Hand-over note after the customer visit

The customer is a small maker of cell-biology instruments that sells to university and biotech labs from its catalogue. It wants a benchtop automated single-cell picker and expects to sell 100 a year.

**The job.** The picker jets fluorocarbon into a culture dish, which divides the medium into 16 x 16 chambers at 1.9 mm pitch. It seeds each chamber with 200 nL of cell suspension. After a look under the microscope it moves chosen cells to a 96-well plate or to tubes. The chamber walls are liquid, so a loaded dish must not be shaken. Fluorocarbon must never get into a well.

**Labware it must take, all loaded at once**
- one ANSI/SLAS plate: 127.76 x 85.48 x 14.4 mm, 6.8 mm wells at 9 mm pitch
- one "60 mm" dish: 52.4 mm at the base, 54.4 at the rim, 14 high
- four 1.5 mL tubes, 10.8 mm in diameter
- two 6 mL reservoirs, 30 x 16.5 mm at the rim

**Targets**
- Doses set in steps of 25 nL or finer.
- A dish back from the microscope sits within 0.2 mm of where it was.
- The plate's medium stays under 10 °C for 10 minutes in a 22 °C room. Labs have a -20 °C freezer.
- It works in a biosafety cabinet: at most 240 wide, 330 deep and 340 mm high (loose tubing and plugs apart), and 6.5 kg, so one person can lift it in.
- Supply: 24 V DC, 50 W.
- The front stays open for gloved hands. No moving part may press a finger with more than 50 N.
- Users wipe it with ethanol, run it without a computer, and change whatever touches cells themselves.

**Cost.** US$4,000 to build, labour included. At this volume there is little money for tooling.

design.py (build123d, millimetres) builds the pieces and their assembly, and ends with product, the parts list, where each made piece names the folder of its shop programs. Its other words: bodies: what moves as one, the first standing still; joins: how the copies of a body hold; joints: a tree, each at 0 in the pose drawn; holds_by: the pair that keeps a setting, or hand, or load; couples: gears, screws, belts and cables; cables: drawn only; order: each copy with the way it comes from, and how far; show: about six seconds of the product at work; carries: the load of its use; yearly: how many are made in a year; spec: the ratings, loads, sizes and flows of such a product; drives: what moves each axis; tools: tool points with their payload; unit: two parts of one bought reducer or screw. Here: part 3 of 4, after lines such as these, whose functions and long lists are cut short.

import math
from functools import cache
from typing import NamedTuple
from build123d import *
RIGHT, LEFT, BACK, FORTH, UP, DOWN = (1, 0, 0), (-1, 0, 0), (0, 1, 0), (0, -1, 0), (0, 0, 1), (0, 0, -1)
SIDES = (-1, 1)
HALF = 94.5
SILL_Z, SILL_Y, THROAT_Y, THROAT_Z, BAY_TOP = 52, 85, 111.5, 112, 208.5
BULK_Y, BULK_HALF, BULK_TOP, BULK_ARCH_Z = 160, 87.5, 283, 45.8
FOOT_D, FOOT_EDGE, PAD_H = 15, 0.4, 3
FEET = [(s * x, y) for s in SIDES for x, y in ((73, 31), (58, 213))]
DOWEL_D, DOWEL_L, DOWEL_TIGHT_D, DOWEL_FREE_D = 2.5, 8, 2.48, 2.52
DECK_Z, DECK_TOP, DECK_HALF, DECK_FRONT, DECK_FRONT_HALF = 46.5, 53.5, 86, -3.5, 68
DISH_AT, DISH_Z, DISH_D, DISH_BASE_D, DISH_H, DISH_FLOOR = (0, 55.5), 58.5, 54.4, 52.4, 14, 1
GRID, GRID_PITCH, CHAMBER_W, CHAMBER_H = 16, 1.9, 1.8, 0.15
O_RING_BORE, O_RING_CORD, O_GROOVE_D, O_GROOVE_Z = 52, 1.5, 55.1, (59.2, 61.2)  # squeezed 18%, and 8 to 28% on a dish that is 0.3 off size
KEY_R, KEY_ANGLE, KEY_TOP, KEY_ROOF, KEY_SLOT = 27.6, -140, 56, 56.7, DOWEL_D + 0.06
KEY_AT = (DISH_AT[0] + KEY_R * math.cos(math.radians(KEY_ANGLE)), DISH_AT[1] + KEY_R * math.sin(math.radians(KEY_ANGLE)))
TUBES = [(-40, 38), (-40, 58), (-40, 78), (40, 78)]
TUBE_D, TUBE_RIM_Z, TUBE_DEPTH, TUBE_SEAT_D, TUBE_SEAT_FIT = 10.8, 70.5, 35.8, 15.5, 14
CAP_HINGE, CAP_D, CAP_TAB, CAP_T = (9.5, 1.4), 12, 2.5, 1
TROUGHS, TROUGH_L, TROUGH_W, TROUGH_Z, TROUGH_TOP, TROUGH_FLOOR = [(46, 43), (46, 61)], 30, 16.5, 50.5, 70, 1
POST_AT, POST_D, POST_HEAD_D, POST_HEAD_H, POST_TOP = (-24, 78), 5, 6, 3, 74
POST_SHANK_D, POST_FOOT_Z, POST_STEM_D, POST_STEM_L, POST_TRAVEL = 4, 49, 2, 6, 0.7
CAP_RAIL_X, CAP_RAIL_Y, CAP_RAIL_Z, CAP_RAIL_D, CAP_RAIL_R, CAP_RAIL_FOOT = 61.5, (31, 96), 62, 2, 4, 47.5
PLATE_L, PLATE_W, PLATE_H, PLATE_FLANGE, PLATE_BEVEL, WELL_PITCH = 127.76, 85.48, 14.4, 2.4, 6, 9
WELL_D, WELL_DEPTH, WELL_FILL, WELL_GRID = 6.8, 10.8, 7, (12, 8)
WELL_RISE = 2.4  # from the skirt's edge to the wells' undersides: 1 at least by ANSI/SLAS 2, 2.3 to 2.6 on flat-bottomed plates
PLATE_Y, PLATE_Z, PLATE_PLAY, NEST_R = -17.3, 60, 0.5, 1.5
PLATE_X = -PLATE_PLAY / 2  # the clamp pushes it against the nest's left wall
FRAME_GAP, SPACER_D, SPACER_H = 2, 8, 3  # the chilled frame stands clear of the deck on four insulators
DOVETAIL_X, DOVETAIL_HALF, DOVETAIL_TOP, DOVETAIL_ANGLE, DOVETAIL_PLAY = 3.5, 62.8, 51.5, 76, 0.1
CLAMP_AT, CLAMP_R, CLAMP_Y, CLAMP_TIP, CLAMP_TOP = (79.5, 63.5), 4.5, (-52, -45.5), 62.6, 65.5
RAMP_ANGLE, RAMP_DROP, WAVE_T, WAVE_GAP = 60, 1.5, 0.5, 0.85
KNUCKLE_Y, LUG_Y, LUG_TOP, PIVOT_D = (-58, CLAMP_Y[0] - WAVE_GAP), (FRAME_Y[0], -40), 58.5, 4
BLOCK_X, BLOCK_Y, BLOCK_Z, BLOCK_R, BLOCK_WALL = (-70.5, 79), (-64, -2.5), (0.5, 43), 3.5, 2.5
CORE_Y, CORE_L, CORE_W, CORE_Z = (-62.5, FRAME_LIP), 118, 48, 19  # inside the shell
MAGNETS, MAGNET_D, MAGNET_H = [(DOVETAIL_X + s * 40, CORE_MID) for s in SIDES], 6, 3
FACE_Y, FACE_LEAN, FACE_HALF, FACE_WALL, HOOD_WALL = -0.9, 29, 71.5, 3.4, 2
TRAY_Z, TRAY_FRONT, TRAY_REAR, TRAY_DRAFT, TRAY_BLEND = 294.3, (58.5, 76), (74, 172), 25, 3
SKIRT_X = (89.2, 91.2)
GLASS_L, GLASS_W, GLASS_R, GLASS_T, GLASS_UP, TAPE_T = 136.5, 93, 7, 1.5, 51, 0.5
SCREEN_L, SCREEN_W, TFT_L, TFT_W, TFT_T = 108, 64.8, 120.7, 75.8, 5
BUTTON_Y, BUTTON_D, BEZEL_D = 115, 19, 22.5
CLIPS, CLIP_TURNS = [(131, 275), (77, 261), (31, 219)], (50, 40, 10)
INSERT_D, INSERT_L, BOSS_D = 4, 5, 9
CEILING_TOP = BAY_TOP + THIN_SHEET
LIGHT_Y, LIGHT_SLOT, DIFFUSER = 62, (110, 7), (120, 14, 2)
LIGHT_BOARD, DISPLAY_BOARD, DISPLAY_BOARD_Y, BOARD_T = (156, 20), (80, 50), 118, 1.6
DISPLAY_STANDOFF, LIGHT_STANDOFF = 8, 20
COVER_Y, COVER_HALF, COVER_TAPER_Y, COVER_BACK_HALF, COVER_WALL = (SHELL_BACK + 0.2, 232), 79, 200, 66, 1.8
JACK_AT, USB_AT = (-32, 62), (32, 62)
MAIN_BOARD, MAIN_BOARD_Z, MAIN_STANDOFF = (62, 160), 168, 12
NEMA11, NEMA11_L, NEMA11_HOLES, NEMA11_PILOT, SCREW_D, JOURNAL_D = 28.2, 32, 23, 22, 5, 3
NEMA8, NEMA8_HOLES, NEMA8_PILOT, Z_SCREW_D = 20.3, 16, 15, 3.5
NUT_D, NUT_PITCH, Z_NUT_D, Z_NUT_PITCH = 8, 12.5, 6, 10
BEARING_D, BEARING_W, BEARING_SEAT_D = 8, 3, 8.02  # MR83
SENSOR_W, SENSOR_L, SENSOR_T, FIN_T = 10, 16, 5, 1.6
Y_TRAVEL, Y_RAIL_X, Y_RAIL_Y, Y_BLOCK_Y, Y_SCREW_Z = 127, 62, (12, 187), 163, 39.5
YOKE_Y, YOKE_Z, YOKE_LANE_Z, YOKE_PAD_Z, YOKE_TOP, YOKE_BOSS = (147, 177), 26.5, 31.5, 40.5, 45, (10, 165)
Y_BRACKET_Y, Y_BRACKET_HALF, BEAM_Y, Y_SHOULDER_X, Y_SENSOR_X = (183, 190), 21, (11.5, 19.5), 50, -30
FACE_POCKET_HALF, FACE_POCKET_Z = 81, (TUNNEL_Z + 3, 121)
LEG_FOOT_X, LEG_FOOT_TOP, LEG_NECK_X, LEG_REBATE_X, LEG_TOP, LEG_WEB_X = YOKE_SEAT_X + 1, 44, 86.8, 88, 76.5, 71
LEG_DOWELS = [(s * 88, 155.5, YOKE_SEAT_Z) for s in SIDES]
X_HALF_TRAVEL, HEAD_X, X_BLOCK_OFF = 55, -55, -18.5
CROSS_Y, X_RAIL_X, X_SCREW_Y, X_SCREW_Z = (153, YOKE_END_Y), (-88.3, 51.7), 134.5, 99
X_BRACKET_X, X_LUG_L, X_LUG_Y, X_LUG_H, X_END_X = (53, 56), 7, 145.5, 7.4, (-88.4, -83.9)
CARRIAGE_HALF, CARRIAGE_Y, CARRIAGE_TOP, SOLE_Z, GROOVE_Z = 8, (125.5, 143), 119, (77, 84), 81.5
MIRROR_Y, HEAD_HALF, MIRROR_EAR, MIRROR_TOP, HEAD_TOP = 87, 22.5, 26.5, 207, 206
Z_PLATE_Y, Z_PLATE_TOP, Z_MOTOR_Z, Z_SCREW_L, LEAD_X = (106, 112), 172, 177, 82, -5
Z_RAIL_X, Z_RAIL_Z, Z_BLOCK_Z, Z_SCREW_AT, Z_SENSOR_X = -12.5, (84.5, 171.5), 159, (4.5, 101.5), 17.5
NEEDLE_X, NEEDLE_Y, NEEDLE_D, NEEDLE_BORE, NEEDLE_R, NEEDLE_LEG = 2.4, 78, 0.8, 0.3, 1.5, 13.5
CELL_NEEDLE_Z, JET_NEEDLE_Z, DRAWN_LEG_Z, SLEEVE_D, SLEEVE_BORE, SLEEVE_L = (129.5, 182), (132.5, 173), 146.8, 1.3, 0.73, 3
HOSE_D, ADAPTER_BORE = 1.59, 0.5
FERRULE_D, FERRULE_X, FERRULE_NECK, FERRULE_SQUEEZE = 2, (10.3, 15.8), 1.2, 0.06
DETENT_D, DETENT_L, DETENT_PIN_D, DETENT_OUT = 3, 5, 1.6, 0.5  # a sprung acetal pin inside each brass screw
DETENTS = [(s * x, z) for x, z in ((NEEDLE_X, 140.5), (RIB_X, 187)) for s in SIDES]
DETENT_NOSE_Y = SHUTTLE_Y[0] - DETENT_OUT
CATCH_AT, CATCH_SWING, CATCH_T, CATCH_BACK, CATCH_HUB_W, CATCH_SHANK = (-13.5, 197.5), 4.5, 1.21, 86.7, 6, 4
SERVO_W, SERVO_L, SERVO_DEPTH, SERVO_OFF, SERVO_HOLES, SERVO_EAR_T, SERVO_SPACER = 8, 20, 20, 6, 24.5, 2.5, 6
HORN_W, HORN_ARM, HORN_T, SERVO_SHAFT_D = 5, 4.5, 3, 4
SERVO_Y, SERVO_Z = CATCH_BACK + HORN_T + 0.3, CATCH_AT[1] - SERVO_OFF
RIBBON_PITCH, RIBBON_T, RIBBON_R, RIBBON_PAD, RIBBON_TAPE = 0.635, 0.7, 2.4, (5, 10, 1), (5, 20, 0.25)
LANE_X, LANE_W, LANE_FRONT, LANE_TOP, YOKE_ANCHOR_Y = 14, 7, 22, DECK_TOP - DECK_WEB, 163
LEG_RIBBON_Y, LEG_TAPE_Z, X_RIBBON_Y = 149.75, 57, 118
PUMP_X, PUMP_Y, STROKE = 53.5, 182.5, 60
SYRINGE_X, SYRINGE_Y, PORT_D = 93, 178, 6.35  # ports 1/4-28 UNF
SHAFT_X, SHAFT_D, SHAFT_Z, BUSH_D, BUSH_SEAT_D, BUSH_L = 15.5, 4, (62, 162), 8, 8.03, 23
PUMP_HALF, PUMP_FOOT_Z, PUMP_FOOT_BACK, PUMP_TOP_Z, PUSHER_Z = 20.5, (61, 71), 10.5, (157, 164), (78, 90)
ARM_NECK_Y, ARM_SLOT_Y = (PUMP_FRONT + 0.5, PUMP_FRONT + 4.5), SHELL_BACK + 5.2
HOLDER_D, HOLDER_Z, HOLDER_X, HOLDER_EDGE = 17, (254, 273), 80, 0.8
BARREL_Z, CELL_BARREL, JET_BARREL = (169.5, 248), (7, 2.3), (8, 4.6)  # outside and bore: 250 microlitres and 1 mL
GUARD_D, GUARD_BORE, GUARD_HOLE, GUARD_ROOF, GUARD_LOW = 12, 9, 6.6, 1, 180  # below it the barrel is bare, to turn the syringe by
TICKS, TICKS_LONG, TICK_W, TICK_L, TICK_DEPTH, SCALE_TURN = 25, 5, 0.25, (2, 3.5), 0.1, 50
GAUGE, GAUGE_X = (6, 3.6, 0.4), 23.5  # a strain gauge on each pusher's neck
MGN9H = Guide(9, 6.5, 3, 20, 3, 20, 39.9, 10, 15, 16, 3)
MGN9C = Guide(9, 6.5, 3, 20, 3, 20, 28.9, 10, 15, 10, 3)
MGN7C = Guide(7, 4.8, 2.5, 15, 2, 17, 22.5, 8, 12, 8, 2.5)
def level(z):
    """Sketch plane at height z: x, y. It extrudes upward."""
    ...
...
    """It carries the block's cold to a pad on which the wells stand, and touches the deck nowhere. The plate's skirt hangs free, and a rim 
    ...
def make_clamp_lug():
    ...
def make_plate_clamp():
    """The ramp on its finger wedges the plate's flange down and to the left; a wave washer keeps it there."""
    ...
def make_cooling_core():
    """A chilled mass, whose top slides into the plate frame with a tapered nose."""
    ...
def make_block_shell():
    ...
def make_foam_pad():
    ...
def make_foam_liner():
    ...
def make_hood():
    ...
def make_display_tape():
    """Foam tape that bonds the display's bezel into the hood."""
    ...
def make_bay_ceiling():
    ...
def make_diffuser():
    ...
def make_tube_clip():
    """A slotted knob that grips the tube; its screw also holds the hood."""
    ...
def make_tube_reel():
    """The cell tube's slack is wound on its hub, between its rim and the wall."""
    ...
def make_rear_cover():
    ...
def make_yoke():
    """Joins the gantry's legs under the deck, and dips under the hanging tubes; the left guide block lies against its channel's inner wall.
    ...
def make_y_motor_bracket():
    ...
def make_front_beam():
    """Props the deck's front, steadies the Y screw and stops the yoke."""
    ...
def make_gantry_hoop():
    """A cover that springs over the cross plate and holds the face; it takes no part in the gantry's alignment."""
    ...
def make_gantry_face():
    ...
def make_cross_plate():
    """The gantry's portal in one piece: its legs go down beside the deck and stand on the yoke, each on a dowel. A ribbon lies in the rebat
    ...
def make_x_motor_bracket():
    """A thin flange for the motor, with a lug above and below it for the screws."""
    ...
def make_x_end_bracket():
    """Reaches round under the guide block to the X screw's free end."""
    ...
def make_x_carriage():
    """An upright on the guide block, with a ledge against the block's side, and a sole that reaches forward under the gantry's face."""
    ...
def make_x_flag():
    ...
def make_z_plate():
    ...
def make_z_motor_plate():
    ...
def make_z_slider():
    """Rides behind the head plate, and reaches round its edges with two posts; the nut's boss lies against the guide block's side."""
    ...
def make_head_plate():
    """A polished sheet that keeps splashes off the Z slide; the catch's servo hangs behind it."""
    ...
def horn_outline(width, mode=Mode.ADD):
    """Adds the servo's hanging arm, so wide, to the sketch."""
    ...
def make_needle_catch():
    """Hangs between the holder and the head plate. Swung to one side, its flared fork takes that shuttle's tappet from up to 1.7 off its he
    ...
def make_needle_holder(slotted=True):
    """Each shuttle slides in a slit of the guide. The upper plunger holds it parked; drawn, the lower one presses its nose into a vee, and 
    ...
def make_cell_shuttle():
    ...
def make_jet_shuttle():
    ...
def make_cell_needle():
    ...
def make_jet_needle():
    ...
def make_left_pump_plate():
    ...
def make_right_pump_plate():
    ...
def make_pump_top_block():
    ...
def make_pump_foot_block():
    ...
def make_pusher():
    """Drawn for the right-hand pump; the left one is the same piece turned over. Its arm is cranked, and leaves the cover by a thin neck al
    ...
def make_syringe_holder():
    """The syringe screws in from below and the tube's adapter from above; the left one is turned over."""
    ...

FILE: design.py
def make_syringe_guard():
    """A clear tube that holds back splinters; its roof is clamped between the syringe's steel hub and the holder, so it stays when the glass breaks."""
    bore, outside, hole, roof = GUARD_BORE / 2, GUARD_D / 2, GUARD_HOLE / 2, HOLDER_Z[0]
    return turned((bore, GUARD_LOW), (outside, GUARD_LOW), (outside, roof + GUARD_ROOF), (hole, roof + GUARD_ROOF), (hole, roof), (bore, roof))


# ---------------------------------------------------------------- boards

def board(sizes, fixings):
    with BuildPart() as bare:
        with BuildSketch():
            RectangleRounded(*sizes, 2)
            with Locations(*fixings):
                Circle(1.6, mode=Mode.SUBTRACT)
        extrude(amount=BOARD_T)
    return bare.part


def make_main_board():
    return board(MAIN_BOARD, MAIN_BOARD_HOLES)


def make_display_board():
    return board(DISPLAY_BOARD, DISPLAY_BOARD_HOLES)


def make_light_board():
    return board(LIGHT_BOARD, LIGHT_BOARD_HOLES)


# ---------------------------------------------------------------- bought parts

def turned(*profile):
    """A plain round part, from (radius, z) corners."""
    with BuildPart() as part:
        with BuildSketch(Plane.XZ):
            outline(*profile)
        revolve(axis=Axis.Z)
    return part.part


def rod(d, low, high):
    return turned((0, low), (d / 2, low), (d / 2, high), (0, high))


def sleeve(outer, bore, low, high):
    return turned((bore / 2, low), (outer / 2, low), (outer / 2, high), (bore / 2, high))


@cache
def make_screw(spec):
    kind, size_ = spec.split()
    d, length = map(float, size_[1:].split("x"))
    key = {1.6: 1.5, 2: 1.5, 2.5: 2, 3: 2.5, 4: 3}[d]
    if kind == "ISO4762":
        r = {1.6: 1.5, 2: 1.9, 2.5: 2.25, 3: 2.75, 4: 3.5}[d]
        head = [(d / 2, 0), (r, 0), (r, 0.9 * d), (r - 0.08 * d, d)]
    elif kind == "ISO7380":
        r, key = 0.95 * d, 0.65 * d
        head = [(d / 2, 0), (r, 0), (r, 0.08 * d), (0.86 * d, 0.22 * d), (0.4 * d, 0.55 * d)]
    elif kind == "ISO7045":
        head = [(d / 2, 0), (d, 0), (d, 0.36 * d), (0.6 * d, 0.8 * d)]
    elif kind == "ISO10642":
        key, head = 0.65 * d, [(d / 2, -(COUNTERSUNK - 1) * d / 2), (COUNTERSUNK * d / 2, 0)]
    else:
        key, head = d / 2, [(d / 2, 0)]
    top = head[-1][1]
    with BuildPart() as screw:
        with BuildSketch(Plane.XZ):
            outline((0, -length), (0.38 * d, -length), (d / 2, -length + 0.12 * d), *head, (0, top))
        revolve(axis=Axis.Z)
        with BuildSketch(level(top)):
            if kind == "ISO7045":
                Rectangle(d, d / 4)
                Rectangle(d / 4, d)
            else:
                RegularPolygon(key / 2, 6, major_radius=False)
        extrude(amount=-0.44 * d, mode=Mode.SUBTRACT)
    return screw.part


def make_rail(guide, length):
    with BuildPart() as rail:
        block(about(0, guide.rail_w), (0, length), (0, guide.rail_h))
        for s in SIDES:
            block(about(s * guide.rail_w / 2, 1.2), (0, length), about(guide.rail_h - 2, 1.4), Mode.SUBTRACT)
        sink([(0, y, guide.rail_h) for y in rail_holes(guide, length)], DOWN, (2 * guide.screw + 0.1, 0), (2 * guide.screw + 0.1, guide.rail_h - guide.under_head),
             (guide.screw + 0.45, guide.rail_h - guide.under_head), (guide.screw + 0.45, guide.rail_h))
    return rail.part


def make_guide_block(guide):
    with BuildPart() as runner:
        block(about(0, guide.block_w), about(0, guide.block_l), (guide.height / 5, guide.height))
        block(about(0, guide.rail_w + 0.1), about(0, guide.block_l), (0, guide.rail_h + 0.2), Mode.SUBTRACT)
        for s in SIDES:
            block(about(s * guide.rail_w / 2, 1.1), about(0, guide.block_l), about(guide.rail_h - 2, 1.3))
        holes(pattern(Plane.XY, guide.across, guide.along, guide.height), DOWN, guide.screw, guide.depth)
    return runner.part


def make_motor(frame, length, pilot, square, thread, shaft):
    """A hybrid stepper's stator and end bells; its face is z = 0, and its screw points down."""
    with BuildPart() as motor:
        block(about(0, frame), about(0, frame), (0, length))
        chamfer(motor.edges().filter_by(Axis.Z), frame / 14)
        with BuildSketch(level(length / 4)):  # the lamination stack is waisted at its corners
            Rectangle(frame, frame)
            Circle(0.6 * frame, mode=Mode.SUBTRACT)
        extrude(amount=length / 2, mode=Mode.SUBTRACT)
        bosses([(0, 0, 0)], DOWN, pilot - 0.04, 1.5)
        holes([(0, 0, -1.5)], UP, shaft + 0.06, length - 1.5)
        holes(pattern(Plane.XY, square, square, 0), UP, thread, 4)
    return motor.part


def make_lead_screw(d, inside, length, journal):
    end = [(JOURNAL_D / 2 - 0.01, -length), (JOURNAL_D / 2 - 0.01, -length - journal), (0, -length - journal)] if journal else [(0, -length)]
    return turned((0, inside), (d / 2, inside), (d / 2, -length), *end)


def make_lead_nut(bore, body, pitch, thread, flange):
    """Its flange seats on z = 0 and faces the motor."""
    with BuildPart() as nut:
        with BuildSketch():
            Circle(pitch / 2 + thread)
            Rectangle(2 * pitch, body + 1, mode=Mode.INTERSECT)
        extrude(amount=flange)
        bosses([(0, 0, 0)], DOWN, body - 0.06, 8)
        holes([(0, 0, flange)], DOWN, bore + 0.06, flange + 8)
        holes(pattern(Plane.XY, pitch, 0, 0), UP, thread, flange)
    return nut.part


def make_home_sensor():
    """A slotted photo-interrupter; its two screw holes lie on the x axis."""
    with BuildPart() as sensor:
        with BuildSketch():
            window(about(0, SENSOR_W), (-3, SENSOR_L - 3), 0.5)
            window((-1.5, 1.5), (SENSOR_L - 9, SENSOR_L), mode=Mode.SUBTRACT)
        extrude(amount=SENSOR_T)
        clear_holes(sensor_screws(Plane.XY))
    return sensor.part


def make_barrel(outer, bore):
    """Its scale faces -y."""
    (low, high), r = BARREL_Z, outer / 2
    with BuildPart() as barrel:
        with BuildSketch(Plane.XZ):
            outline((bore / 2, low), (r + 1.5, low, 0.8), (r + 1.5, low + 2, 0.8), (r, low + 2), (r, high), (bore / 2, high))
        revolve(axis=Axis.Z)
        with BuildSketch(*(level(high - STROKE * k / TICKS - TICK_W) for k in range(1, TICKS + 1) if k % TICKS_LONG)):
            tick_outline(r, TICK_L[0])
        with BuildSketch(*(level(high - STROKE * k / TICKS - TICK_W) for k in range(TICKS_LONG, TICKS + 1, TICKS_LONG))):
            tick_outline(r, TICK_L[1])
        extrude(amount=TICK_W, mode=Mode.SUBTRACT)
    return barrel.part


def tick_outline(r, length):
    """Adds a tick on a barrel of that radius to the sketch."""
    window(about(0, length), (-r - 1, 0))
    Circle(r - TICK_DEPTH, mode=Mode.SUBTRACT)


def make_syringe_hub():
    top = HOLDER_Z[0] + 7
    return turned((0.5, BARREL_Z[1]), (3.8, BARREL_Z[1]), (3.8, HOLDER_Z[0]), (PORT_D / 2, HOLDER_Z[0]), (PORT_D / 2, top), (0.5, top))


def make_plunger(bore):
    """Its button is tapped M3 for the thumb screw, and its tip has three sealing ribs."""
    low, tip, rod = PUSHER_Z[1], BARREL_Z[1] - STROKE - 0.5, bore / 2 - 0.03
    ribs = [(rod - depth, tip - back + z) for back in (5, 3.2, 1.4) for depth, z in ((0, -0.4), (0.25, 0), (0, 0.4))]
    return turned((1.5, low), (4.5, low), (5.5, low + 1), (5.5, low + 2), (4.5, low + 3), (3, low + 3), (3, low + 16), (rod, low + 16), *ribs, (rod, tip), (0, tip), (0, low + 8), (1.5, low + 8))


def knurl(r, count, low, high):
    """Cuts straight flutes round the z axis."""
    with BuildSketch(level(low)) as flutes:
        with PolarLocations(r + 0.2, count):
            Circle(0.45)
    extrude(flutes.sketch, amount=high - low, mode=Mode.SUBTRACT)


def make_thumb_screw():
    with BuildPart() as screw:
        with BuildSketch(Plane.XZ):
            outline((0, -18), (1.5, -18), (1.5, 0), (3.5, 0), (3.5, 13.5), (3, 14), (0, 14))
        revolve(axis=Axis.Z)
        knurl(3.5, 14, 6, 14)
    return screw.part


def make_port_adapter():
    """Its tip seals on the syringe's hub, so its hexagon stands clear of the holder."""
    tip, shoulder, top, bore = HOLDER_Z[0] + 7, HOLDER_Z[1] + 0.5, HOLDER_Z[1] + 9.5, ADAPTER_BORE / 2
    with BuildPart() as adapter:
        with BuildSketch(Plane.XZ):
            outline((bore, tip), (PORT_D / 2, tip), (PORT_D / 2, shoulder), (5.4, shoulder), (5.4, top - 0.8), (4.6, top), (PORT_D / 2, top), (PORT_D / 2, top - 7), (bore, top - 7))
        revolve(axis=Axis.Z)
        with BuildSketch(level(tip)):
            RegularPolygon(9.5 / 2, 6, major_radius=False)
        extrude(amount=top - tip, mode=Mode.INTERSECT)
    return adapter.part


def make_tube_nut():
    low = HOLDER_Z[1] + 2.5
    with BuildPart() as nut:
        with BuildSketch(Plane.XZ):
            outline((0.8, low), (PORT_D / 2, low), (PORT_D / 2, low + 9.5), (4, low + 9.5), (4.5, low + 10), (4.5, low + 19), (4, low + 19.5), (0.8, low + 19.5))
        revolve(axis=Axis.Z)
        knurl(4.5, 24, low + 9.5, low + 19.5)
    return nut.part


def make_hose_ferrule():
    """Its neck is crimped on the needle's leg, and its cup round the tube."""
    length, neck, cup = size(FERRULE_X), (NEEDLE_D - FERRULE_SQUEEZE) / 2, HOSE_D / 2
    return turned((neck, 0), (FERRULE_D / 2 - 0.3, 0), (FERRULE_D / 2, FERRULE_NECK), (FERRULE_D / 2, length), (cup, length), (cup, FERRULE_NECK), (neck, FERRULE_NECK))


def make_datum_post():
    """The body of a touch switch; its shank is bonded into the deck."""
    shank, body, bore, top = POST_SHANK_D / 2 - 0.02, POST_D / 2, POST_STEM_D / 2 + 0.03, POST_TOP - POST_HEAD_H - POST_TRAVEL
    return turned((0, POST_FOOT_Z), (shank - 0.3, POST_FOOT_Z), (shank, POST_FOOT_Z + 0.3), (shank, DECK_TOP), (body, DECK_TOP), (body, top), (bore, top), (bore, top - POST_STEM_L), (0, top - POST_STEM_L))


def make_datum_plunger():
    """A drawn needle touches off on its head; a parked one must pass over it."""
    head, stem, under = POST_HEAD_D / 2, POST_STEM_D / 2, POST_TOP - POST_HEAD_H
    return turned((0, under - POST_STEM_L), (stem, under - POST_STEM_L), (stem, under), (head, under), (head, POST_TOP - 0.4), (head - 0.4, POST_TOP), (0, POST_TOP))


def make_catch_servo():
    across, (x, z) = about(CATCH_AT[0], SERVO_W), CATCH_AT
    with BuildPart() as case:
        with BuildSketch(front(SERVO_Y + SERVO_DEPTH)):
            window(across, about(SERVO_Z, SERVO_L), 1)
        extrude(amount=SERVO_DEPTH)
        with BuildSketch(front(SERVO_SCREWS.at[0][1])):
            window(across, about(SERVO_Z, SERVO_HOLES + 3.8), 1)
        extrude(amount=SERVO_EAR_T)
        holes(SERVO_SCREWS.at, FORTH, CLEARANCE[SERVO_SCREWS.d], SERVO_EAR_T)
        holes([(x, SERVO_Y, z)], BACK, SERVO_SHAFT_D + 0.06, 4)
    return case.part


def make_catch_horn():
    """The servo's shaft with its splined arm."""
    with BuildPart() as horn:
        with BuildSketch(front(CATCH_BACK + HORN_T)):
            horn_outline(HORN_W)
        extrude(amount=HORN_T)
        bosses([(CATCH_AT[0], CATCH_BACK + HORN_T, CATCH_AT[1])], BACK, SERVO_SHAFT_D, 4.25)
        holes(thread_starts(CATCH_SCREWS), BACK, CATCH_SCREWS.d, HORN_T + 0.5)
    return horn.part


def make_o_ring():
    with BuildPart() as ring:
        Torus((O_RING_BORE + O_RING_CORD) / 2, O_RING_CORD / 2)
    return ring.part


def make_pivot_screw():
    """A shoulder screw; its head seats on z = 0."""
    shoulder, r = size(KNUCKLE_Y) + WAVE_GAP, PIVOT_D / 2 - 0.025
    with BuildPart() as screw:
        with BuildSketch(Plane.XZ):
            outline((0, -shoulder - 5), (1.5, -shoulder - 5), (1.5, -shoulder), (r, -shoulder), (r, 0), (3, 0), (3, 2.6), (2.6, 3), (0, 3))
        revolve(axis=Axis.Z)
        with BuildSketch(level(3)):
            RegularPolygon(1, 6, major_radius=False)
        extrude(amount=-1.8, mode=Mode.SUBTRACT)
    return screw.part


def make_display_bezel():
    with BuildPart() as glass:
        with BuildSketch():
            RectangleRounded(GLASS_L, GLASS_W, GLASS_R)
            Rectangle(SCREEN_L, SCREEN_W, mode=Mode.SUBTRACT)
        extrude(amount=-GLASS_T)
    return glass.part


def make_display_panel():
    with BuildPart() as panel:
        block(about(0, TFT_L), about(0, TFT_W), (-TFT_T, TAPE_T))
        block(about(0, SCREEN_L), about(0, SCREEN_W), (0, GLASS_T + TAPE_T))
        block((-40, 40), (-22, 26), (-TFT_T - 4, -TFT_T))  # its controller
    return panel.part


def make_button():
    r, bezel = BUTTON_D / 2, BEZEL_D / 2
    return turned((0, -30), (8, -30), (8, -16), (r, -16), (r, 0), (bezel, 0), (bezel, 0.6), (bezel - 1.5, 1.8), (8, 1.8), (8, 0), (0, 0))


def make_button_cap():
    return turned((0, 0), (7.9, 0), (7.9, 1.8), (6.6, 1.8), (6.6, 1.5), (6, 1.5), (6, 1.8), (0, 1.8))


def make_nut(thread, flats, height):
    with BuildPart() as nut:
        with BuildSketch():
            RegularPolygon(flats / 2, 6, major_radius=False)
            Circle(thread / 2, mode=Mode.SUBTRACT)
        extrude(amount=height)
    return nut.part


def make_detent():
    """A threaded spring plunger; its nose is z = 0, and its pin is drawn as the shuttle presses it in."""
    r, pin, tip = DETENT_D / 2, DETENT_PIN_D / 2, -DETENT_OUT - 0.02
    with BuildPart() as plunger:
        with BuildSketch(Plane.XZ):
            outline((0, tip), (pin - 0.2, tip), (pin, tip + 0.2), (pin, 0), (r - 0.4, 0), (r, 0.4), (r, DETENT_L - 0.3), (r - 0.3, DETENT_L), (0, DETENT_L))
        revolve(axis=Axis.Z)
        with BuildSketch(level(DETENT_L)):
            RegularPolygon(0.75, 6, major_radius=False)
        extrude(amount=-1.2, mode=Mode.SUBTRACT)
    return plunger.part


def make_tape(across, along, thickness):
    with BuildPart() as tape:
        block(about(0, across), about(0, along), (0, thickness))
    return tape.part


def make_power_socket():
    return turned((0, -13), (3.25, -13), (3.25, -8), (4, -8), (4, 0), (5, 0), (5, 2), (2.85, 2), (2.85, -7), (1, -7), (1, 1), (0, 1))


def make_usb_socket():
    with BuildPart() as socket:
        with BuildSketch(Plane.XZ):
            outline((0, -14), (8, -14), (8, 0), (9.5, 0), (9.5, 1.5), (0, 1.5))
        revolve(axis=Axis.Z)
        with BuildSketch(level(1.5)):  # USB-C
            SlotOverall(8.4, 2.6)
        extrude(amount=-6.5, mode=Mode.SUBTRACT)
    return socket.part


def plate_wall(inset, radius):
    """Adds the plate's upper wall to the sketch; its front left corner is cut off."""
    x, y, bevel = PLATE_L / 2 - inset, PLATE_W / 2 - inset, PLATE_BEVEL - inset * (2 - math.sqrt(2))
    outline((-x, bevel - y), (bevel - x, -y), (x, -y, radius), (x, y, radius), (-x, y, radius))


def make_well_plate():
    with BuildPart() as plate:
        with BuildSketch():
            RectangleRounded(PLATE_L, PLATE_W, 3.2)
        extrude(amount=PLATE_FLANGE)
        with BuildSketch():
            plate_wall(1.7, 2)
        extrude(amount=PLATE_H)
        with BuildSketch():
            plate_wall(2.9, 0.8)
        extrude(amount=PLATE_H - 1.2, mode=Mode.SUBTRACT)
        with BuildSketch(level(WELL_RISE)):  # ribs from the skirt to a wall round the wells
            with GridLocations(2 * WELL_PITCH, 0, WELL_GRID[0] // 2 - 1, 1):
                Rectangle(0.8, PLATE_W - 5)
            with GridLocations(0, 2 * WELL_PITCH, 1, WELL_GRID[1] // 2 - 1):
                Rectangle(PLATE_L - 5, 0.8)
            RectangleRounded(*(WELL_PITCH * n + 2 for n in WELL_GRID), 2)
            RectangleRounded(*(WELL_PITCH * n + 0.4 for n in WELL_GRID), 1.2, mode=Mode.SUBTRACT)
            with GridLocations(WELL_PITCH, WELL_PITCH, *WELL_GRID):
                Circle(WELL_D / 2 + 0.7)
        extrude(amount=PLATE_H - WELL_RISE)
        with BuildSketch(level(PLATE_H)):
            with GridLocations(WELL_PITCH, WELL_PITCH, *WELL_GRID):
                Circle(WELL_D / 2)
        extrude(amount=-WELL_DEPTH, mode=Mode.SUBTRACT)
    return plate.part


def make_dish():
    base, rim = DISH_BASE_D / 2, DISH_D / 2
    return turned((0, 0), (base, 0), (rim, DISH_H), (rim - 0.9, DISH_H), (base - 0.9, DISH_FLOOR), (0, DISH_FLOOR))


def make_chamber_grid():
    with BuildPart() as grid:
        block(about(0, GRID * GRID_PITCH), about(0, GRID * GRID_PITCH), (0, CHAMBER_H / 3))
        with BuildSketch():
            with GridLocations(GRID_PITCH, GRID_PITCH, GRID, GRID):
                Rectangle(CHAMBER_W, CHAMBER_W)
        extrude(amount=CHAMBER_H)
    return grid.part


def make_micro_tube():
    """A 1.5 mL tube; its rim seats on z = 0, and its open cap is folded down toward -x, with its thumb tab under the rail."""
    r, (hinge, hinge_z), strap = TUBE_D / 2, CAP_HINGE, 3
    out, down = CAP_RAIL_X - abs(TUBES[0][0]) - hinge, TUBE_RIM_Z + hinge_z - CAP_RAIL_Z
    fold = math.atan2(down, out) + math.asin((CAP_RAIL_D + CAP_T) / 2 / math.hypot(out, down))
    cap = Plane((-hinge, 0, hinge_z), x_dir=(-math.cos(fold), 0, -math.sin(fold)), z_dir=(-math.sin(fold), 0, math.cos(fold)))
    with BuildPart() as tube:
        with BuildSketch(Plane.XZ):
            outline((0, -37), (1.7, -36.5), (r, -19), (r, 0), (6.5, 0), (6.5, 2), (r - 1, 2), (r - 1, -19), (0.9, -35.5), (0, -TUBE_DEPTH))
        revolve(axis=Axis.Z)
        knurl(6.5, 18, 0, 2)
        block((-hinge - 0.3, -6), about(0, 4), about(hinge_z, 0.8))
        with BuildSketch(cap.offset(-CAP_T / 2)):
            window((0, strap + CAP_D / 2), about(0, 4))
            window((strap + CAP_D / 2, strap + CAP_D + CAP_TAB), about(0, 3))
            with Locations((strap + CAP_D / 2, 0)):
                Circle(CAP_D / 2)
        extrude(amount=CAP_T)
        with BuildSketch(cap):
            with Locations((strap + CAP_D / 2, 0)):
                Circle(r - 1)
                Circle(r - 1.8, mode=Mode.SUBTRACT)
        extrude(amount=3)
    return tube.part


def make_reservoir():
    height = TROUGH_TOP - TROUGH_Z
    with BuildPart() as trough:
        with BuildSketch():
            RectangleRounded(TROUGH_L - 2, TROUGH_W - 2, 2.5)
        extrude(amount=height)
        with BuildSketch(level(height - 1.2)):  # the rim, and a tab to lift it by
            window((-TROUGH_L / 2, TROUGH_L / 2 + 9), about(0, TROUGH_W), 1.5)
            window((TROUGH_L / 2 + 1.5, TROUGH_L / 2 + 7), about(0, TROUGH_W - 4), 1, Mode.SUBTRACT)
        extrude(amount=1.2)
        with BuildSketch(level(TROUGH_FLOOR)):
            RectangleRounded(TROUGH_L - 3.6, TROUGH_W - 3.6, 1.7)
        extrude(amount=height, mode=Mode.SUBTRACT)
    return trough.part


def fitted(*sets, on=(Location(),)):
    """Copies of screws, at their places."""
    return [place * aim(p, screws.way) * make_screw(screws.spec) for place in on for screws in sets for p in screws.at]


# ---------------------------------------------------------------- assembly

Y_SCREW_L = Y_BRACKET_Y[1] - BEAM_Y[1] - 0.5
X_SCREW_L = X_BRACKET_X[1] - X_END_X[1] - 0.5
PUMP_SCREW_L = PUMP_TOP_Z[1] - PUMP_FOOT_Z[1] - 0.5
CLIP_WAYS = [Vector(0, math.sin(math.radians(a)), math.cos(math.radians(a))) for a in CLIP_TURNS]
CLIP_PLACES = [[seat((s * HALF, *at), (s, 0, 0), along * -s) for s in SIDES] for at, along in zip(CLIPS, CLIP_WAYS)]
PIVOT = aim((CLAMP_AT[0], KNUCKLE_Y[0], CLAMP_AT[1]), BACK)
JACK, USB = (aim((x, COVER_Y[1], z), FORTH) for x, z in (JACK_AT, USB_AT))
RIBBON_PADS = [*(seat((s * LANE_X, BULK_Y - 7, LANE_TOP), DOWN, BACK) for s in SIDES), *(seat((s * LANE_X, YOKE_ANCHOR_Y + RIBBON_PAD[1] / 2, YOKE_LANE_Z), UP, BACK) for s in SIDES),
               seat((0, X_RIBBON_Y, FACE_POCKET_Z[1]), DOWN, RIGHT), seat((HEAD_X + LEAD_X, 116, GROOVE_Z), UP, BACK),
               *(seat((POST_AT[0], y, DECK_Z), DOWN, BACK) for y in (95, 153))]
LEG_TAPES = [seat((s * LEG_REBATE_X, LEG_RIBBON_Y, LEG_TAPE_Z), (-s, 0, 0), UP) for s in SIDES]
TURNED_OVER = (Rot(0, 180, 0), Rot(0, 0, 0))
GAUGES = [pump * Pos(s * GAUGE_X, sum(ARM_NECK_Y) / 2, PUSHER_Z[1]) for s, pump in zip(SIDES, PUMPS)]

if __name__ == "__main__":
    foot_post, rubber_foot = make_foot_post(), turned((0, -PAD_H), (5.9, -PAD_H), (7, 0), (0, 0))
    insert, magnet = sleeve(INSERT_D, 3, -INSERT_L, 0), rod(MAGNET_D, 0, MAGNET_H)
    main_standoff, display_standoff, light_standoff = (sleeve(STANDOFF_D, 3, 0, h) for h in (MAIN_STANDOFF, DISPLAY_STANDOFF, LIGHT_STANDOFF))
    inner_ring, outer_ring = sleeve(4.8, JOURNAL_D, 0, BEARING_W), sleeve(BEARING_D, 5, 0, BEARING_W)
    y_rail, y_block = make_rail(MGN9H, size(Y_RAIL_Y)), make_guide_block(MGN9H)
    motor, lead_nut = make_motor(NEMA11, NEMA11_L, NEMA11_PILOT, NEMA11_HOLES, 2.5, SCREW_D), make_lead_nut(SCREW_D, NUT_D, NUT_PITCH, 2, 4)
    sensor, pump_screw = make_home_sensor(), make_lead_screw(SCREW_D, NEMA11_L - 3.1, PUMP_SCREW_L, 4)
    top_block, foot_block, pusher, holder = make_pump_top_block(), make_pump_foot_block(), make_pusher(), make_syringe_holder()
    shaft, bush = rod(SHAFT_D - 0.01, *SHAFT_Z), sleeve(BUSH_D, SHAFT_D + 0.03, -BUSH_L / 2, BUSH_L / 2)
    hub, guard, adapter, tube_nut, thumb_screw = make_syringe_hub(), make_syringe_guard(), make_port_adapter(), make_tube_nut(), make_thumb_screw()
    clip, tube_seat, cap_rail, liner = make_tube_clip(), make_tube_seat(), make_cap_rail(), make_foam_liner()
    micro_tube, reservoir, medium = make_micro_tube(), make_reservoir(), rod(WELL_D - 0.06, 0, WELL_FILL)
    here, head, ribbon_pad, leg_tape = Location(), (HEAD,), make_tape(*RIBBON_PAD), make_tape(*RIBBON_TAPE)
    dowel, spacer = rod(DOWEL_D, 0, DOWEL_L), sleeve(SPACER_D, 3.2, 0, SPACER_H)
    detent, ferrule, gauge, servo_spacer = make_detent(), make_hose_ferrule(), make_tape(*GAUGE), sleeve(4, CLEARANCE[2], 0, SERVO_SPACER)

    bearings = [Y_BEARING.location, X_BEARING.location, *(p * PUMP_BEARING.location for p in PUMPS)]

    assembly = Compound(children=[
        here * make_body_shell(),  # Body shell-1
        here * make_base_plate(),  # Base plate-1
        *[Pos(x, y, PAD_H) * foot_post for x, y in FEET],  # Foot post
        *[Pos(x, y, PAD_H) * rubber_foot for x, y in FEET],  # Rubber foot
        *fitted(FOOT_SCREWS),  # Foot screw
        *fitted(FLOOR_TAB_SCREWS, REAR_TAB_SCREWS),  # Shell screw
        here * make_bulkhead(),  # Bulkhead-1
        *[p.location * ribbon_pad for p in RIBBON_PADS],  # Ribbon pad
        *[p.location * leg_tape for p in LEG_TAPES],  # Leg tape
        here * make_deck(),  # Deck-1
        *fitted(DECK_FRONT_SCREWS, FRAME_SCREWS, SEAT_SCREW),  # Deck screw
        *fitted(DECK_REAR_SCREWS),  # Deck rear screw
        Pos(*DISH_AT, DECK_TOP) * make_dish_seat(),  # Dish seat-1
        Pos(*DISH_AT, 0) * Rot(0, 0, KEY_ANGLE) * make_dish_ring(),  # Dish ring-1
        Pos(*DISH_AT, sum(O_GROOVE_Z) / 2) * make_o_ring(),  # Dish O-ring-1
        *[Pos(x, y, z - DOWEL_L / 2) * dowel for x, y, z in LEG_DOWELS] + [Pos(*KEY_AT, KEY_TOP - DOWEL_L) * dowel],  # Dowel
        *[Pos(x, y, DECK_TOP) * tube_seat for x, y in TUBES],  # Tube seat
        Pos(*POST_AT, 0) * make_datum_post(),  # Datum post-1
        Pos(*POST_AT, 0) * make_datum_plunger(),  # Datum plunger-1
        *[Pos(s * CAP_RAIL_X, 0, 0) * cap_rail for s in SIDES],  # Cap rail
        here * make_plate_frame(),  # Plate frame-1
        *[Pos(p) * spacer for p in thread_starts(FRAME_SCREWS)],  # Insulator
        here * make_clamp_lug(),  # Clamp lug-1
        *fitted(LUG_SCREWS),  # Lug screw
        here * make_plate_clamp(),  # Plate clamp-1
        PIVOT * make_pivot_screw(),  # Pivot screw-1
        aim((CLAMP_AT[0], CLAMP_Y[0], CLAMP_AT[1]), BACK) * sleeve(9, 4.3, 0, WAVE_T),  # Wave washer-1
        here * make_block_shell(),  # Block shell-1
        here * make_foam_pad(),  # Foam pad-1
        *[Pos(0, 0, k * (BLOCK_Z[1] - CORE_Z) / 2) * liner for k in range(2)],  # Foam liner
        here * make_cooling_core(),  # Cooling core-1
        *fitted(CORE_SCREWS),  # Core screw
        *[Pos(x, y, z) * magnet for z in (DOVETAIL_TOP + 0.1, DOVETAIL_TOP - DOVETAIL_PLAY - MAGNET_H - 0.1) for x, y in MAGNETS],  # Magnet
        here * make_hood(),  # Hood-1
        *[aim((s * SKIRT_X[1], y, z), (-s, 0, 0)) * insert for s in SIDES for y, z in CLIPS],  # Insert
        *[aim(p, UP) * insert for p in thread_starts(CEILING_SCREWS) + thread_starts(COVER_FOOT_SCREWS)],  # Insert
        FACE.location * make_display_bezel(),  # Display bezel-1
        FACE.offset(-GLASS_T - TAPE_T).location * make_display_tape(),  # Display tape-1
        FACE.offset(-GLASS_T - TAPE_T).location * make_display_panel(),  # Display panel-1
        Pos(0, BUTTON_Y, TRAY_Z) * make_button(),  # Button-1
        Pos(0, BUTTON_Y, TRAY_Z) * make_button_cap(),  # Button cap-1
        Pos(0, BUTTON_Y, TRAY_Z - HOOD_WALL - 3) * make_nut(BUTTON_D, 22, 3),  # Button nut-1
        here * make_bay_ceiling(),  # Bay ceiling-1
        *fitted(CEILING_SCREWS),  # Ceiling screw
        Pos(0, LIGHT_Y, CEILING_TOP) * make_diffuser(),  # Diffuser-1
        *[Pos(x, y, BAY_TOP) * display_standoff for x, y, _ in DISPLAY_BOARD_SCREWS.at],  # Display standoff
        *[Pos(x, y, BAY_TOP) * light_standoff for x, y, _ in LIGHT_BOARD_SCREWS.at],  # Light standoff
        *[aim((x, BULK_Y, z), FORTH) * main_standoff for x, _, z in MAIN_BOARD_SCREWS.at],  # Main standoff
        DISPLAY_BOARD_AT.location * make_display_board(),  # Display board-1
        LIGHT_BOARD_AT.location * make_light_board(),  # Light board-1
        MAIN_BOARD_AT.location * make_main_board(),  # Main board-1
        *fitted(DISPLAY_BOARD_SCREWS, LIGHT_BOARD_SCREWS, MAIN_BOARD_SCREWS),  # Board screw
        *[place.location * clip for place in (CLIP_PLACES[0][0], CLIP_PLACES[2][0], *(pair[1] for pair in CLIP_PLACES))],  # Tube clip
        CLIP_PLACES[1][0].location * make_tube_reel(),  # Tube reel-1
        *fitted(*CLIP_SCREWS),  # Clip screw
        here * make_rear_cover(),  # Rear cover-1
        *fitted(COVER_TOP_SCREWS),  # Cover top screw
        *fitted(COVER_FOOT_SCREWS),  # Cover foot screw
        JACK * make_power_socket(),  # Power socket-1
        JACK * Pos(0, 0, -COVER_WALL - 4) * make_nut(8, 13, 4),  # Power socket nut-1
        USB * make_usb_socket(),  # USB socket-1
        USB * Pos(0, 0, -COVER_WALL - 3) * make_nut(16, 19, 3),  # USB socket nut-1

        *[p.location * y_rail for p in Y_RAILS],  # Y rail
        *[p.location * y_block for p in Y_BLOCKS],  # Y block
        *fitted(Y_RAIL_SCREWS),  # Y rail screw
        here * make_yoke(),  # Yoke-1
        *fitted(YOKE_SCREWS),  # Yoke screw
        here * make_y_motor_bracket(),  # Y motor bracket-1
        Y_MOTOR.location * motor,  # Y motor-1
        Y_MOTOR.location * make_lead_screw(SCREW_D, NEMA11_L - 3.1, Y_SCREW_L, 4),  # Y lead screw-1
        Y_NUT.location * lead_nut,  # Y nut-1
        *fitted(Y_MOTOR_SCREWS),  # Y motor screw
        *fitted(Y_NUT_SCREWS),  # Y nut screw
        here * make_front_beam(),  # Front beam-1
        *fitted(Y_BRACKET_SCREWS, BEAM_SCREWS),  # Base screw
        *[p * outer_ring for p in bearings],  # Bearing outer ring
        *[p * inner_ring for p in bearings],  # Bearing inner ring
        *[p * sensor for p in (Y_SENSOR.location, X_SENSOR.location, HEAD * Z_SENSOR.location, *(p * PUMP_SENSOR.location for p in PUMPS))],  # Home sensor
        *fitted(Y_SENSOR_SCREWS, X_SENSOR_SCREWS) + fitted(Z_SENSOR_SCREWS, on=head) + fitted(PUMP_SENSOR_SCREWS, on=PUMPS),  # Sensor screw

        here * make_gantry_hoop(),  # Gantry hoop-1
        *fitted(LEG_SCREWS),  # Leg screw
        here * make_gantry_face(),  # Gantry face-1
        here * make_cross_plate(),  # Cross plate-1
        *fitted(*CROSS_SCREWS, *FACE_SCREWS),  # Hoop screw
        X_RAIL.location * make_rail(MGN9C, size(X_RAIL_X)),  # X rail-1
        HEAD * X_BLOCK.location * make_guide_block(MGN9C),  # X block-1
        *fitted(X_RAIL_SCREWS),  # X rail screw
        here * make_x_motor_bracket(),  # X motor bracket-1
        here * make_x_end_bracket(),  # X end bracket-1
        *fitted(X_BRACKET_SCREWS, X_END_SCREWS),  # X bracket screw
        X_MOTOR.location * motor,  # X motor-1
        X_MOTOR.location * make_lead_screw(SCREW_D, NEMA11_L - 3.1, X_SCREW_L, 4),  # X lead screw-1
        HEAD * X_NUT.location * lead_nut,  # X nut-1
        *fitted(X_MOTOR_SCREWS),  # X motor screw
        *fitted(X_NUT_SCREWS, on=head),  # X nut screw

        HEAD * make_x_carriage(),  # X carriage-1
        *fitted(CARRIAGE_SCREWS, on=head),  # Carriage screw
        HEAD * make_x_flag(),  # X flag-1
        *fitted(FLAG_SCREWS, on=head),  # Flag screw
        HEAD * make_z_plate(),  # Z plate-1
        *fitted(Z_PLATE_SCREWS, on=head),  # Z plate screw
        HEAD * make_z_motor_plate(),  # Z motor plate-1
        *fitted(Z_TOP_SCREWS, on=head),  # Z top screw
        HEAD * Z_RAIL.location * make_rail(MGN7C, size(Z_RAIL_Z)),  # Z rail-1
        HEAD * Z_BLOCK.location * make_guide_block(MGN7C),  # Z block-1
        *fitted(Z_RAIL_SCREWS, on=head),  # Z rail screw
        HEAD * Z_MOTOR.location * make_motor(NEMA8, HEAD_TOP - Z_MOTOR_Z, NEMA8_PILOT, NEMA8_HOLES, 2, Z_SCREW_D),  # Z motor-1
        HEAD * Z_MOTOR.location * make_lead_screw(Z_SCREW_D, HEAD_TOP - Z_MOTOR_Z - 3.1, Z_SCREW_L, 0),  # Z lead screw-1
        HEAD * Z_NUT.location * make_lead_nut(Z_SCREW_D, Z_NUT_D, Z_NUT_PITCH, 1.6, 2.5),  # Z nut-1
        *fitted(Z_MOTOR_SCREWS, on=head),  # Z motor screw
        *fitted(Z_NUT_SCREWS, on=head),  # Z nut screw
        HEAD * make_head_plate(),  # Head plate-1
        *fitted(MIRROR_FOOT_SCREWS, MIRROR_TOP_SCREWS, on=head),  # Head plate screw
        *[HEAD * aim(p, FORTH) * servo_spacer for p in thread_starts(SERVO_SCREWS)],  # Servo spacer
        HEAD * make_catch_servo(),  # Catch servo-1
        HEAD * make_catch_horn(),  # Catch horn-1
        *fitted(SERVO_SCREWS, on=head),  # Servo screw
        HEAD * make_needle_catch(),  # Needle catch-1
        *fitted(CATCH_SCREWS, on=head),  # Catch screw
        HEAD * make_z_slider(),  # Z slider-1
        *fitted(SLIDER_SCREWS, on=head),  # Slider screw
        HEAD * make_needle_holder(),  # Needle holder-1
        *fitted(WING_SCREWS, on=head),  # Wing screw
        *[HEAD * aim((x, DETENT_NOSE_Y, z), BACK) * detent for x, z in DETENTS],  # Needle screw
        HEAD * Pos(0, 0, CELL_NEEDLE_Z[1]) * make_cell_shuttle(),  # Cell shuttle-1
        HEAD * Pos(0, 0, JET_NEEDLE_Z[1]) * make_jet_shuttle(),  # Jet shuttle-1
        HEAD * Pos(-NEEDLE_X, NEEDLE_Y, 0) * make_cell_needle(),  # Cell needle-1
        HEAD * Pos(-NEEDLE_X, NEEDLE_Y, CELL_NEEDLE_Z[0]) * sleeve(SLEEVE_D, SLEEVE_BORE, 0, SLEEVE_L),  # Tip sleeve-1
        HEAD * Pos(NEEDLE_X, NEEDLE_Y, 0) * make_jet_needle(),  # Jet needle-1
        *[HEAD * aim((s * FERRULE_X[0], NEEDLE_Y, z), (-s, 0, 0)) * ferrule for s, (_, z) in zip(SIDES, (CELL_NEEDLE_Z, JET_NEEDLE_Z))],  # Hose ferrule

        here * make_left_pump_plate(),  # Left pump plate-1
        here * make_right_pump_plate(),  # Right pump plate-1
        *fitted(*PUMP_PLATE_SCREWS),  # Pump plate screw
        *[p * top_block for p in PUMPS],  # Pump top block
        *[p * foot_block for p in PUMPS],  # Pump foot block
        *fitted(PUMP_TOP_SCREWS, PUMP_FOOT_SCREWS, on=PUMPS),  # Pump block screw
        *[p * PUMP_MOTOR.location * motor for p in PUMPS],  # Pump motor
        *[p * PUMP_MOTOR.location * pump_screw for p in PUMPS],  # Pump lead screw
        *[p * PUMP_NUT.location * lead_nut for p in PUMPS],  # Pump nut
        *fitted(PUMP_MOTOR_SCREWS, on=PUMPS),  # Pump motor screw
        *fitted(PUMP_NUT_SCREWS, on=PUMPS),  # Pump nut screw
        *[p * Pos(s * SHAFT_X, 0, 0) * shaft for p in PUMPS for s in SIDES],  # Guide shaft
        *fitted(SHAFT_SCREWS, on=PUMPS),  # Shaft screw
        *[p * Pos(s * SHAFT_X, 0, sum(PUSHER_Z) / 2) * bush for p in PUMPS for s in SIDES],  # Ball bush
        *[p * Pos(0, 0, sum(PUSHER_Z) / 2) * turn * pusher for p, turn in zip(PUMPS, TURNED_OVER)],  # Pusher
        *[p * gauge for p in GAUGES],  # Force gauge
        *[p * Pos(0, 0, sum(HOLDER_Z) / 2) * turn * holder for p, turn in zip(SYRINGES, TURNED_OVER)],  # Syringe holder
        *fitted(*HOLDER_SCREWS),  # Holder screw
        SYRINGES[0] * Rot(0, 0, -SCALE_TURN) * make_barrel(*CELL_BARREL),  # Cell barrel-1
        SYRINGES[0] * hub,  # Cell hub-1
        SYRINGES[0] * make_plunger(CELL_BARREL[1]),  # Cell plunger-1
        SYRINGES[1] * Rot(0, 0, SCALE_TURN) * make_barrel(*JET_BARREL),  # Jet barrel-1
        SYRINGES[1] * hub,  # Jet hub-1
        SYRINGES[1] * make_plunger(JET_BARREL[1]),  # Jet plunger-1
        *[p * guard for p in SYRINGES],  # Syringe guard
        *[p * aim((0, 0, PUSHER_Z[0]), UP) * thumb_screw for p in SYRINGES],  # Thumb screw
        *[p * adapter for p in SYRINGES],  # Port adapter
        *[p * tube_nut for p in SYRINGES],  # Tube nut

        Pos(PLATE_X, PLATE_Y, PLATE_Z) * make_well_plate(),  # Well plate-1
        *[Pos(PLATE_X, PLATE_Y, PLATE_Z + PLATE_H - WELL_DEPTH) * well * medium for well in GridLocations(WELL_PITCH, WELL_PITCH, *WELL_GRID)],  # Medium
        Pos(*DISH_AT, DISH_Z) * make_dish(),  # Dish-1
        Pos(*DISH_AT, DISH_Z + DISH_FLOOR) * make_chamber_grid(),  # Chamber grid-1

        *[Pos(x, y, TUBE_RIM_Z) * Rot(0, 0, 180 * (x > 0)) * micro_tube for x, y in TUBES],  # Micro tube
        *[Pos(x, y, TROUGH_Z) * reservoir for x, y in TROUGHS],  # Reservoir
    ])


# ---------------------------------------------------------------- product

BLACK, SLATE = "#17181c anodised aluminium", "#1c2634 anodised aluminium"
GLOSS, ORANGE, WHITE = "#0f0e14 paint", "#ff6f1a paint", "#e4e4e0 paint"
PLATE_ALLOY, SHEET_ALLOY, STAINLESS, ACETAL = "aluminium 6061-T6", "aluminium 5052-H32", "stainless steel 304", "acetal (POM)"
DISPLAY = "TFT touch display 5 inch 800 x 480 with SPI controller, 5 V 1.5 W"
BUTTON = "19 mm latching push button with green ring light 5 V"
BEARING = "ball bearing MR83ZZ 3 x 8 x 3"
TOUCH_SWITCH = "sealed miniature touch switch, normally closed, 0.5 N, repeats to 0.005, with lead"
SERVO = "8 mm metal-gear servo with aluminium arm, 5 V 0.5 A, 0.15 Nm"
MADE = {
    "Body shell": (SHEET_ALLOY, WHITE), "Base plate": (PLATE_ALLOY, BLACK), "Foot post": (PLATE_ALLOY, BLACK), "Bulkhead": (SHEET_ALLOY, SLATE),
    "Deck": (PLATE_ALLOY, SLATE), "Dish seat": (ACETAL, "white plastic"), "Tube seat": (PLATE_ALLOY, BLACK),
    "Cap rail": ("stainless spring steel 301", "stainless steel"), "Plate frame": (PLATE_ALLOY, BLACK), "Clamp lug": (PLATE_ALLOY, BLACK), "Plate clamp": (PLATE_ALLOY, BLACK),
    "Block shell": ("PA12", ORANGE), "Foam pad": ("foam", "white foam"), "Foam liner": ("foam", "white foam"), "Cooling core": (PLATE_ALLOY, "aluminium"),
    "Hood": ("PA12", ORANGE), "Display tape": ("foam", "black foam"), "Bay ceiling": (SHEET_ALLOY, BLACK), "Diffuser": ("acrylic", "white plastic"),
    "Tube clip": (ACETAL, "black plastic"), "Tube reel": (ACETAL, "black plastic"), "Rear cover": ("PA12", ORANGE),
    "Main board": ("FR4", "green plastic"), "Display board": ("FR4", "green plastic"), "Light board": ("FR4", "white plastic"),
    "Yoke": (PLATE_ALLOY, "aluminium"), "Y motor bracket": (PLATE_ALLOY, "aluminium"), "Front beam": (PLATE_ALLOY, "aluminium"),
    "Gantry hoop": (SHEET_ALLOY, GLOSS), "Gantry face": (PLATE_ALLOY, GLOSS), "Cross plate": (PLATE_ALLOY, BLACK),
    "X motor bracket": (PLATE_ALLOY, "aluminium"), "X end bracket": (PLATE_ALLOY, BLACK), "X carriage": (PLATE_ALLOY, BLACK), "X flag": (STAINLESS, "stainless steel"),
    "Z plate": (PLATE_ALLOY, BLACK), "Z motor plate": (PLATE_ALLOY, BLACK), "Z slider": (PLATE_ALLOY, SLATE), "Head plate": (STAINLESS, "blackened steel"),
    "Needle holder": (PLATE_ALLOY, SLATE), "Cell needle": ("stainless steel 316", "stainless steel"),
    "Left pump plate": (SHEET_ALLOY, BLACK), "Right pump plate": (SHEET_ALLOY, BLACK), "Pump top block": (PLATE_ALLOY, "aluminium"), "Pump foot block": (PLATE_ALLOY, "aluminium"),
    "Pusher": (PLATE_ALLOY, BLACK), "Syringe holder": (PLATE_ALLOY, BLACK), "Syringe guard": ("PC", "clear"), "Dish ring": (ACETAL, "white plastic"),
    "Cell shuttle": ("PA6", "black plastic"), "Jet shuttle": ("PA6", "black plastic"), "Needle catch": (STAINLESS, "blackened steel"),
}
STANDARD = {
    "Foot screw": FOOT_SCREWS, "Shell screw": FLOOR_TAB_SCREWS, "Deck screw": FRAME_SCREWS, "Deck rear screw": DECK_REAR_SCREWS,
    "Lug screw": LUG_SCREWS, "Core screw": CORE_SCREWS, "Ceiling screw": CEILING_SCREWS, "Board screw": MAIN_BOARD_SCREWS, "Clip screw": CLIP_SCREWS[0],
    "Cover top screw": COVER_TOP_SCREWS, "Cover foot screw": COVER_FOOT_SCREWS, "Y rail screw": Y_RAIL_SCREWS, "Yoke screw": YOKE_SCREWS, "Y motor screw": Y_MOTOR_SCREWS,
    "Y nut screw": Y_NUT_SCREWS, "Base screw": BEAM_SCREWS, "Sensor screw": Y_SENSOR_SCREWS, "Leg screw": LEG_SCREWS, "Hoop screw": CROSS_SCREWS[0],
    "X rail screw": X_RAIL_SCREWS, "X bracket screw": X_BRACKET_SCREWS, "X motor screw": X_MOTOR_SCREWS, "X nut screw": X_NUT_SCREWS, "Carriage screw": CARRIAGE_SCREWS,
    "Flag screw": FLAG_SCREWS, "Z plate screw": Z_PLATE_SCREWS, "Z top screw": Z_TOP_SCREWS, "Z rail screw": Z_RAIL_SCREWS, "Z motor screw": Z_MOTOR_SCREWS,
    "Z nut screw": Z_NUT_SCREWS, "Head plate screw": MIRROR_TOP_SCREWS, "Slider screw": SLIDER_SCREWS, "Wing screw": WING_SCREWS, "Pump plate screw": PUMP_PLATE_SCREWS[0],
    "Pump block screw": PUMP_TOP_SCREWS, "Pump motor screw": PUMP_MOTOR_SCREWS, "Pump nut screw": PUMP_NUT_SCREWS, "Shaft screw": SHAFT_SCREWS, "Holder screw": HOLDER_SCREWS[0],
    "Servo screw": SERVO_SCREWS, "Catch screw": CATCH_SCREWS,
}
SPLASHED = ("Deck screw", "Lug screw", "Core screw", "Wing screw", "Head plate screw", "Z plate screw", "Catch screw")


def thread(male, d, pitch, start, end, at=(0, 0)):
    return {"male": male, "d": d, "pitch": pitch, "from": [*at, start], "to": [*at, end]}


def tapped(d, across, along, start, end):
    return [thread(False, d, PITCH[d], start, end, p[:2]) for p in pattern(Plane.XY, across, along, 0)]


def part(name, finish, material, grams, *threads, **more):
    return {"bought": name, "finish": finish, "material": material, "grams": grams, **({"threads": list(threads)} if threads else {}), **more}


def guide_unit(axis, name, guide, rail_grams, block_grams):
    holes_ = tapped(guide.screw, guide.across, guide.along, guide.height, guide.height - guide.depth)
    return {f"{axis} rail": part(name, "stainless steel", "stainless steel", rail_grams), f"{axis} block": part(name, "stainless steel", "stainless steel", block_grams, *holes_)}


def drive_unit(axis, name, motor_grams, screw_grams, small=False):
    square, motor_thread, nut_pitch, nut_thread, flange = (NEMA8_HOLES, 2, Z_NUT_PITCH, 1.6, 2.5) if small else (NEMA11_HOLES, 2.5, NUT_PITCH, 2, 4)
    return {f"{axis} motor": part(name, "blackened steel", "steel", motor_grams, *tapped(motor_thread, square, square, 0, 4)),
            f"{axis} lead screw": part(name, "stainless steel", "stainless steel", screw_grams),
            f"{axis} nut": part(name, "brass", "brass", 2 if small else 5, *tapped(nut_thread, nut_pitch, 0, 0, flange))}


def syringe_unit(kind, name):
    return {f"{kind} barrel": part(name, "clear", "glass", 7), f"{kind} hub": part(name, "stainless steel", "stainless steel", 3, thread(True, PORT_D, PITCH[PORT_D], HOLDER_Z[0], HOLDER_Z[0] + 7)),
            f"{kind} plunger": part(name, "#3a3a3e paint", "aluminium", 5, thread(False, 3, PITCH[3], PUSHER_Z[1], PUSHER_Z[1] + 8))}


def copies(name, first, last=None):
    """Name-first to Name-last; with one number, from 1 to it."""
    return [f"{name}-{k}" for k in (range(first, last + 1) if last else range(1, first + 1))]


def one(*names):
    return [f"{name}-1" for name in names]


def put(what, way=None, travel=30, **more):
    return {"put": [what] if isinstance(what, str) else what, **({"from": list(way), "travel": travel} if way else {}), **more}


def group(name, *steps):
    return {"group": name, "steps": list(steps)}


def bearing(k):
    return [f"Bearing outer ring-{k}", f"Bearing inner ring-{k}"]


def sensor_steps(k, way):
    return [put(f"Home sensor-{k}", way), put(copies("Sensor screw", 2 * k - 1, 2 * k), way)]


def pump_steps(k, kind, plate):
    """The steps that build pump k on the bench."""
    def pair(name):
        return copies(name, 2 * k - 1, 2 * k)

    def four(name):
        return copies(name, 4 * k - 3, 4 * k)

    return [
        group(f"pusher {k}", put(f"Pusher-{k}"), put(pair("Ball bush"), UP), put(f"Force gauge-{k}", UP)),
        group(f"pump foot {k}", put(f"Pump foot block-{k}"), put(bearing(k + 2), UP)),
        group(f"pump drive {k}", put(f"Pump top block-{k}"), put([f"Pump {p}-{k}" for p in ("motor", "lead screw", "nut")], UP, 120), put(four("Pump motor screw"), DOWN),
              put(f"@pusher {k}", DOWN, 40), put(pair("Pump nut screw"), DOWN), put(pair("Guide shaft"), DOWN, 110), put(f"@pump foot {k}", DOWN, 20), put(pair("Shaft screw"), BACK),
              *sensor_steps(k + 3, BACK)),
        group(f"syringe {k}", put(one(f"{kind} barrel", f"{kind} hub", f"{kind} plunger")), put(f"Syringe guard-{k}", UP, 90), put(f"Syringe holder-{k}", UP), put(f"Port adapter-{k}", UP), put(f"Tube nut-{k}", UP)),
        group(f"pump {k}", put(plate), put(f"@pump drive {k}", BACK, 40), put(four("Pump block screw"), FORTH), put(f"@syringe {k}", BACK, 40), put(pair("Holder screw"), FORTH),
              put(f"Thumb screw-{k}", DOWN)),
    ]


BODIES = {
    "frame": one("Body shell"),
    "gantry": [*one("Yoke", "Y nut", "Gantry hoop", "Gantry face", "Cross plate", "X rail", "X motor bracket", "X end bracket", "X motor"), "Bearing outer ring-2", "Home sensor-2",
               *copies("Y block", 2), *copies("Yoke screw", 8), *copies("Y nut screw", 2), *copies("Leg screw", 2), *copies("Dowel", 2), *copies("Leg tape", 2), *copies("Hoop screw", 8), *copies("X rail screw", 4),
               *copies("X bracket screw", 4), *copies("X motor screw", 4), *copies("Sensor screw", 3, 4), *copies("Ribbon pad", 3, 5)],
    "head": [*one("X carriage", "X block", "X nut", "X flag", "Z plate", "Z motor plate", "Z rail", "Z motor", "Head plate"), "Home sensor-3", *copies("Carriage screw", 4),
             *copies("X nut screw", 2), *copies("Flag screw", 2), *copies("Z plate screw", 2), *copies("Z top screw", 2), *copies("Z rail screw", 4), *copies("Z motor screw", 4),
             *copies("Head plate screw", 4), *copies("Sensor screw", 5, 6), "Ribbon pad-6", "Catch servo-1", *copies("Servo spacer", 2), *copies("Servo screw", 2)],
    "needle catch": [*one("Needle catch", "Catch horn"), *copies("Catch screw", 2)],
    "needle holder": [*one("Z slider", "Z block", "Z nut", "Needle holder"), *copies("Slider screw", 4), *copies("Z nut screw", 2), *copies("Wing screw", 4), *copies("Needle screw", 4)],
    "cell needle": one("Cell shuttle", "Cell needle", "Tip sleeve", "Hose ferrule"),
    "jet needle": [*one("Jet shuttle", "Jet needle"), "Hose ferrule-2"],
    **{f"{kind.lower()} pusher": [f"Pusher-{k}", f"Pump nut-{k}", f"{kind} plunger-1", f"Thumb screw-{k}", f"Force gauge-{k}", *copies("Ball bush", 2 * k - 1, 2 * k), *copies("Pump nut screw", 2 * k - 1, 2 * k)]
       for k, kind in ((1, "Cell"), (2, "Jet"))},
    "y rotor": ["Y lead screw-1", "Bearing inner ring-1"], "x rotor": ["X lead screw-1", "Bearing inner ring-2"], "z rotor": ["Z lead screw-1"],
    "cell pump rotor": ["Pump lead screw-1", "Bearing inner ring-3"], "jet pump rotor": ["Pump lead screw-2", "Bearing inner ring-4"],
    "plate clamp": one("Plate clamp", "Pivot screw"),
    "cooling block": [*one("Block shell", "Foam pad", "Cooling core"), *copies("Foam liner", 2), *copies("Core screw", 2), *copies("Magnet", 3, 4)],
}
HEAD_TO_MIDDLE = {copy: [-HEAD_X, 0, 0] for body in ("head", "z rotor", "needle catch", "needle holder", "cell needle", "jet needle") for copy in BODIES[body]}
MEDIUM, CEILING_STANDOFFS = copies("Medium", math.prod(WELL_GRID)), copies("Display standoff", 4) + copies("Light standoff", 2)
ORDER = [
    group("z drive", put("Z motor plate-1"), put(one("Z motor", "Z lead screw", "Z nut"), UP, 90), put(copies("Z motor screw", 4), DOWN)),
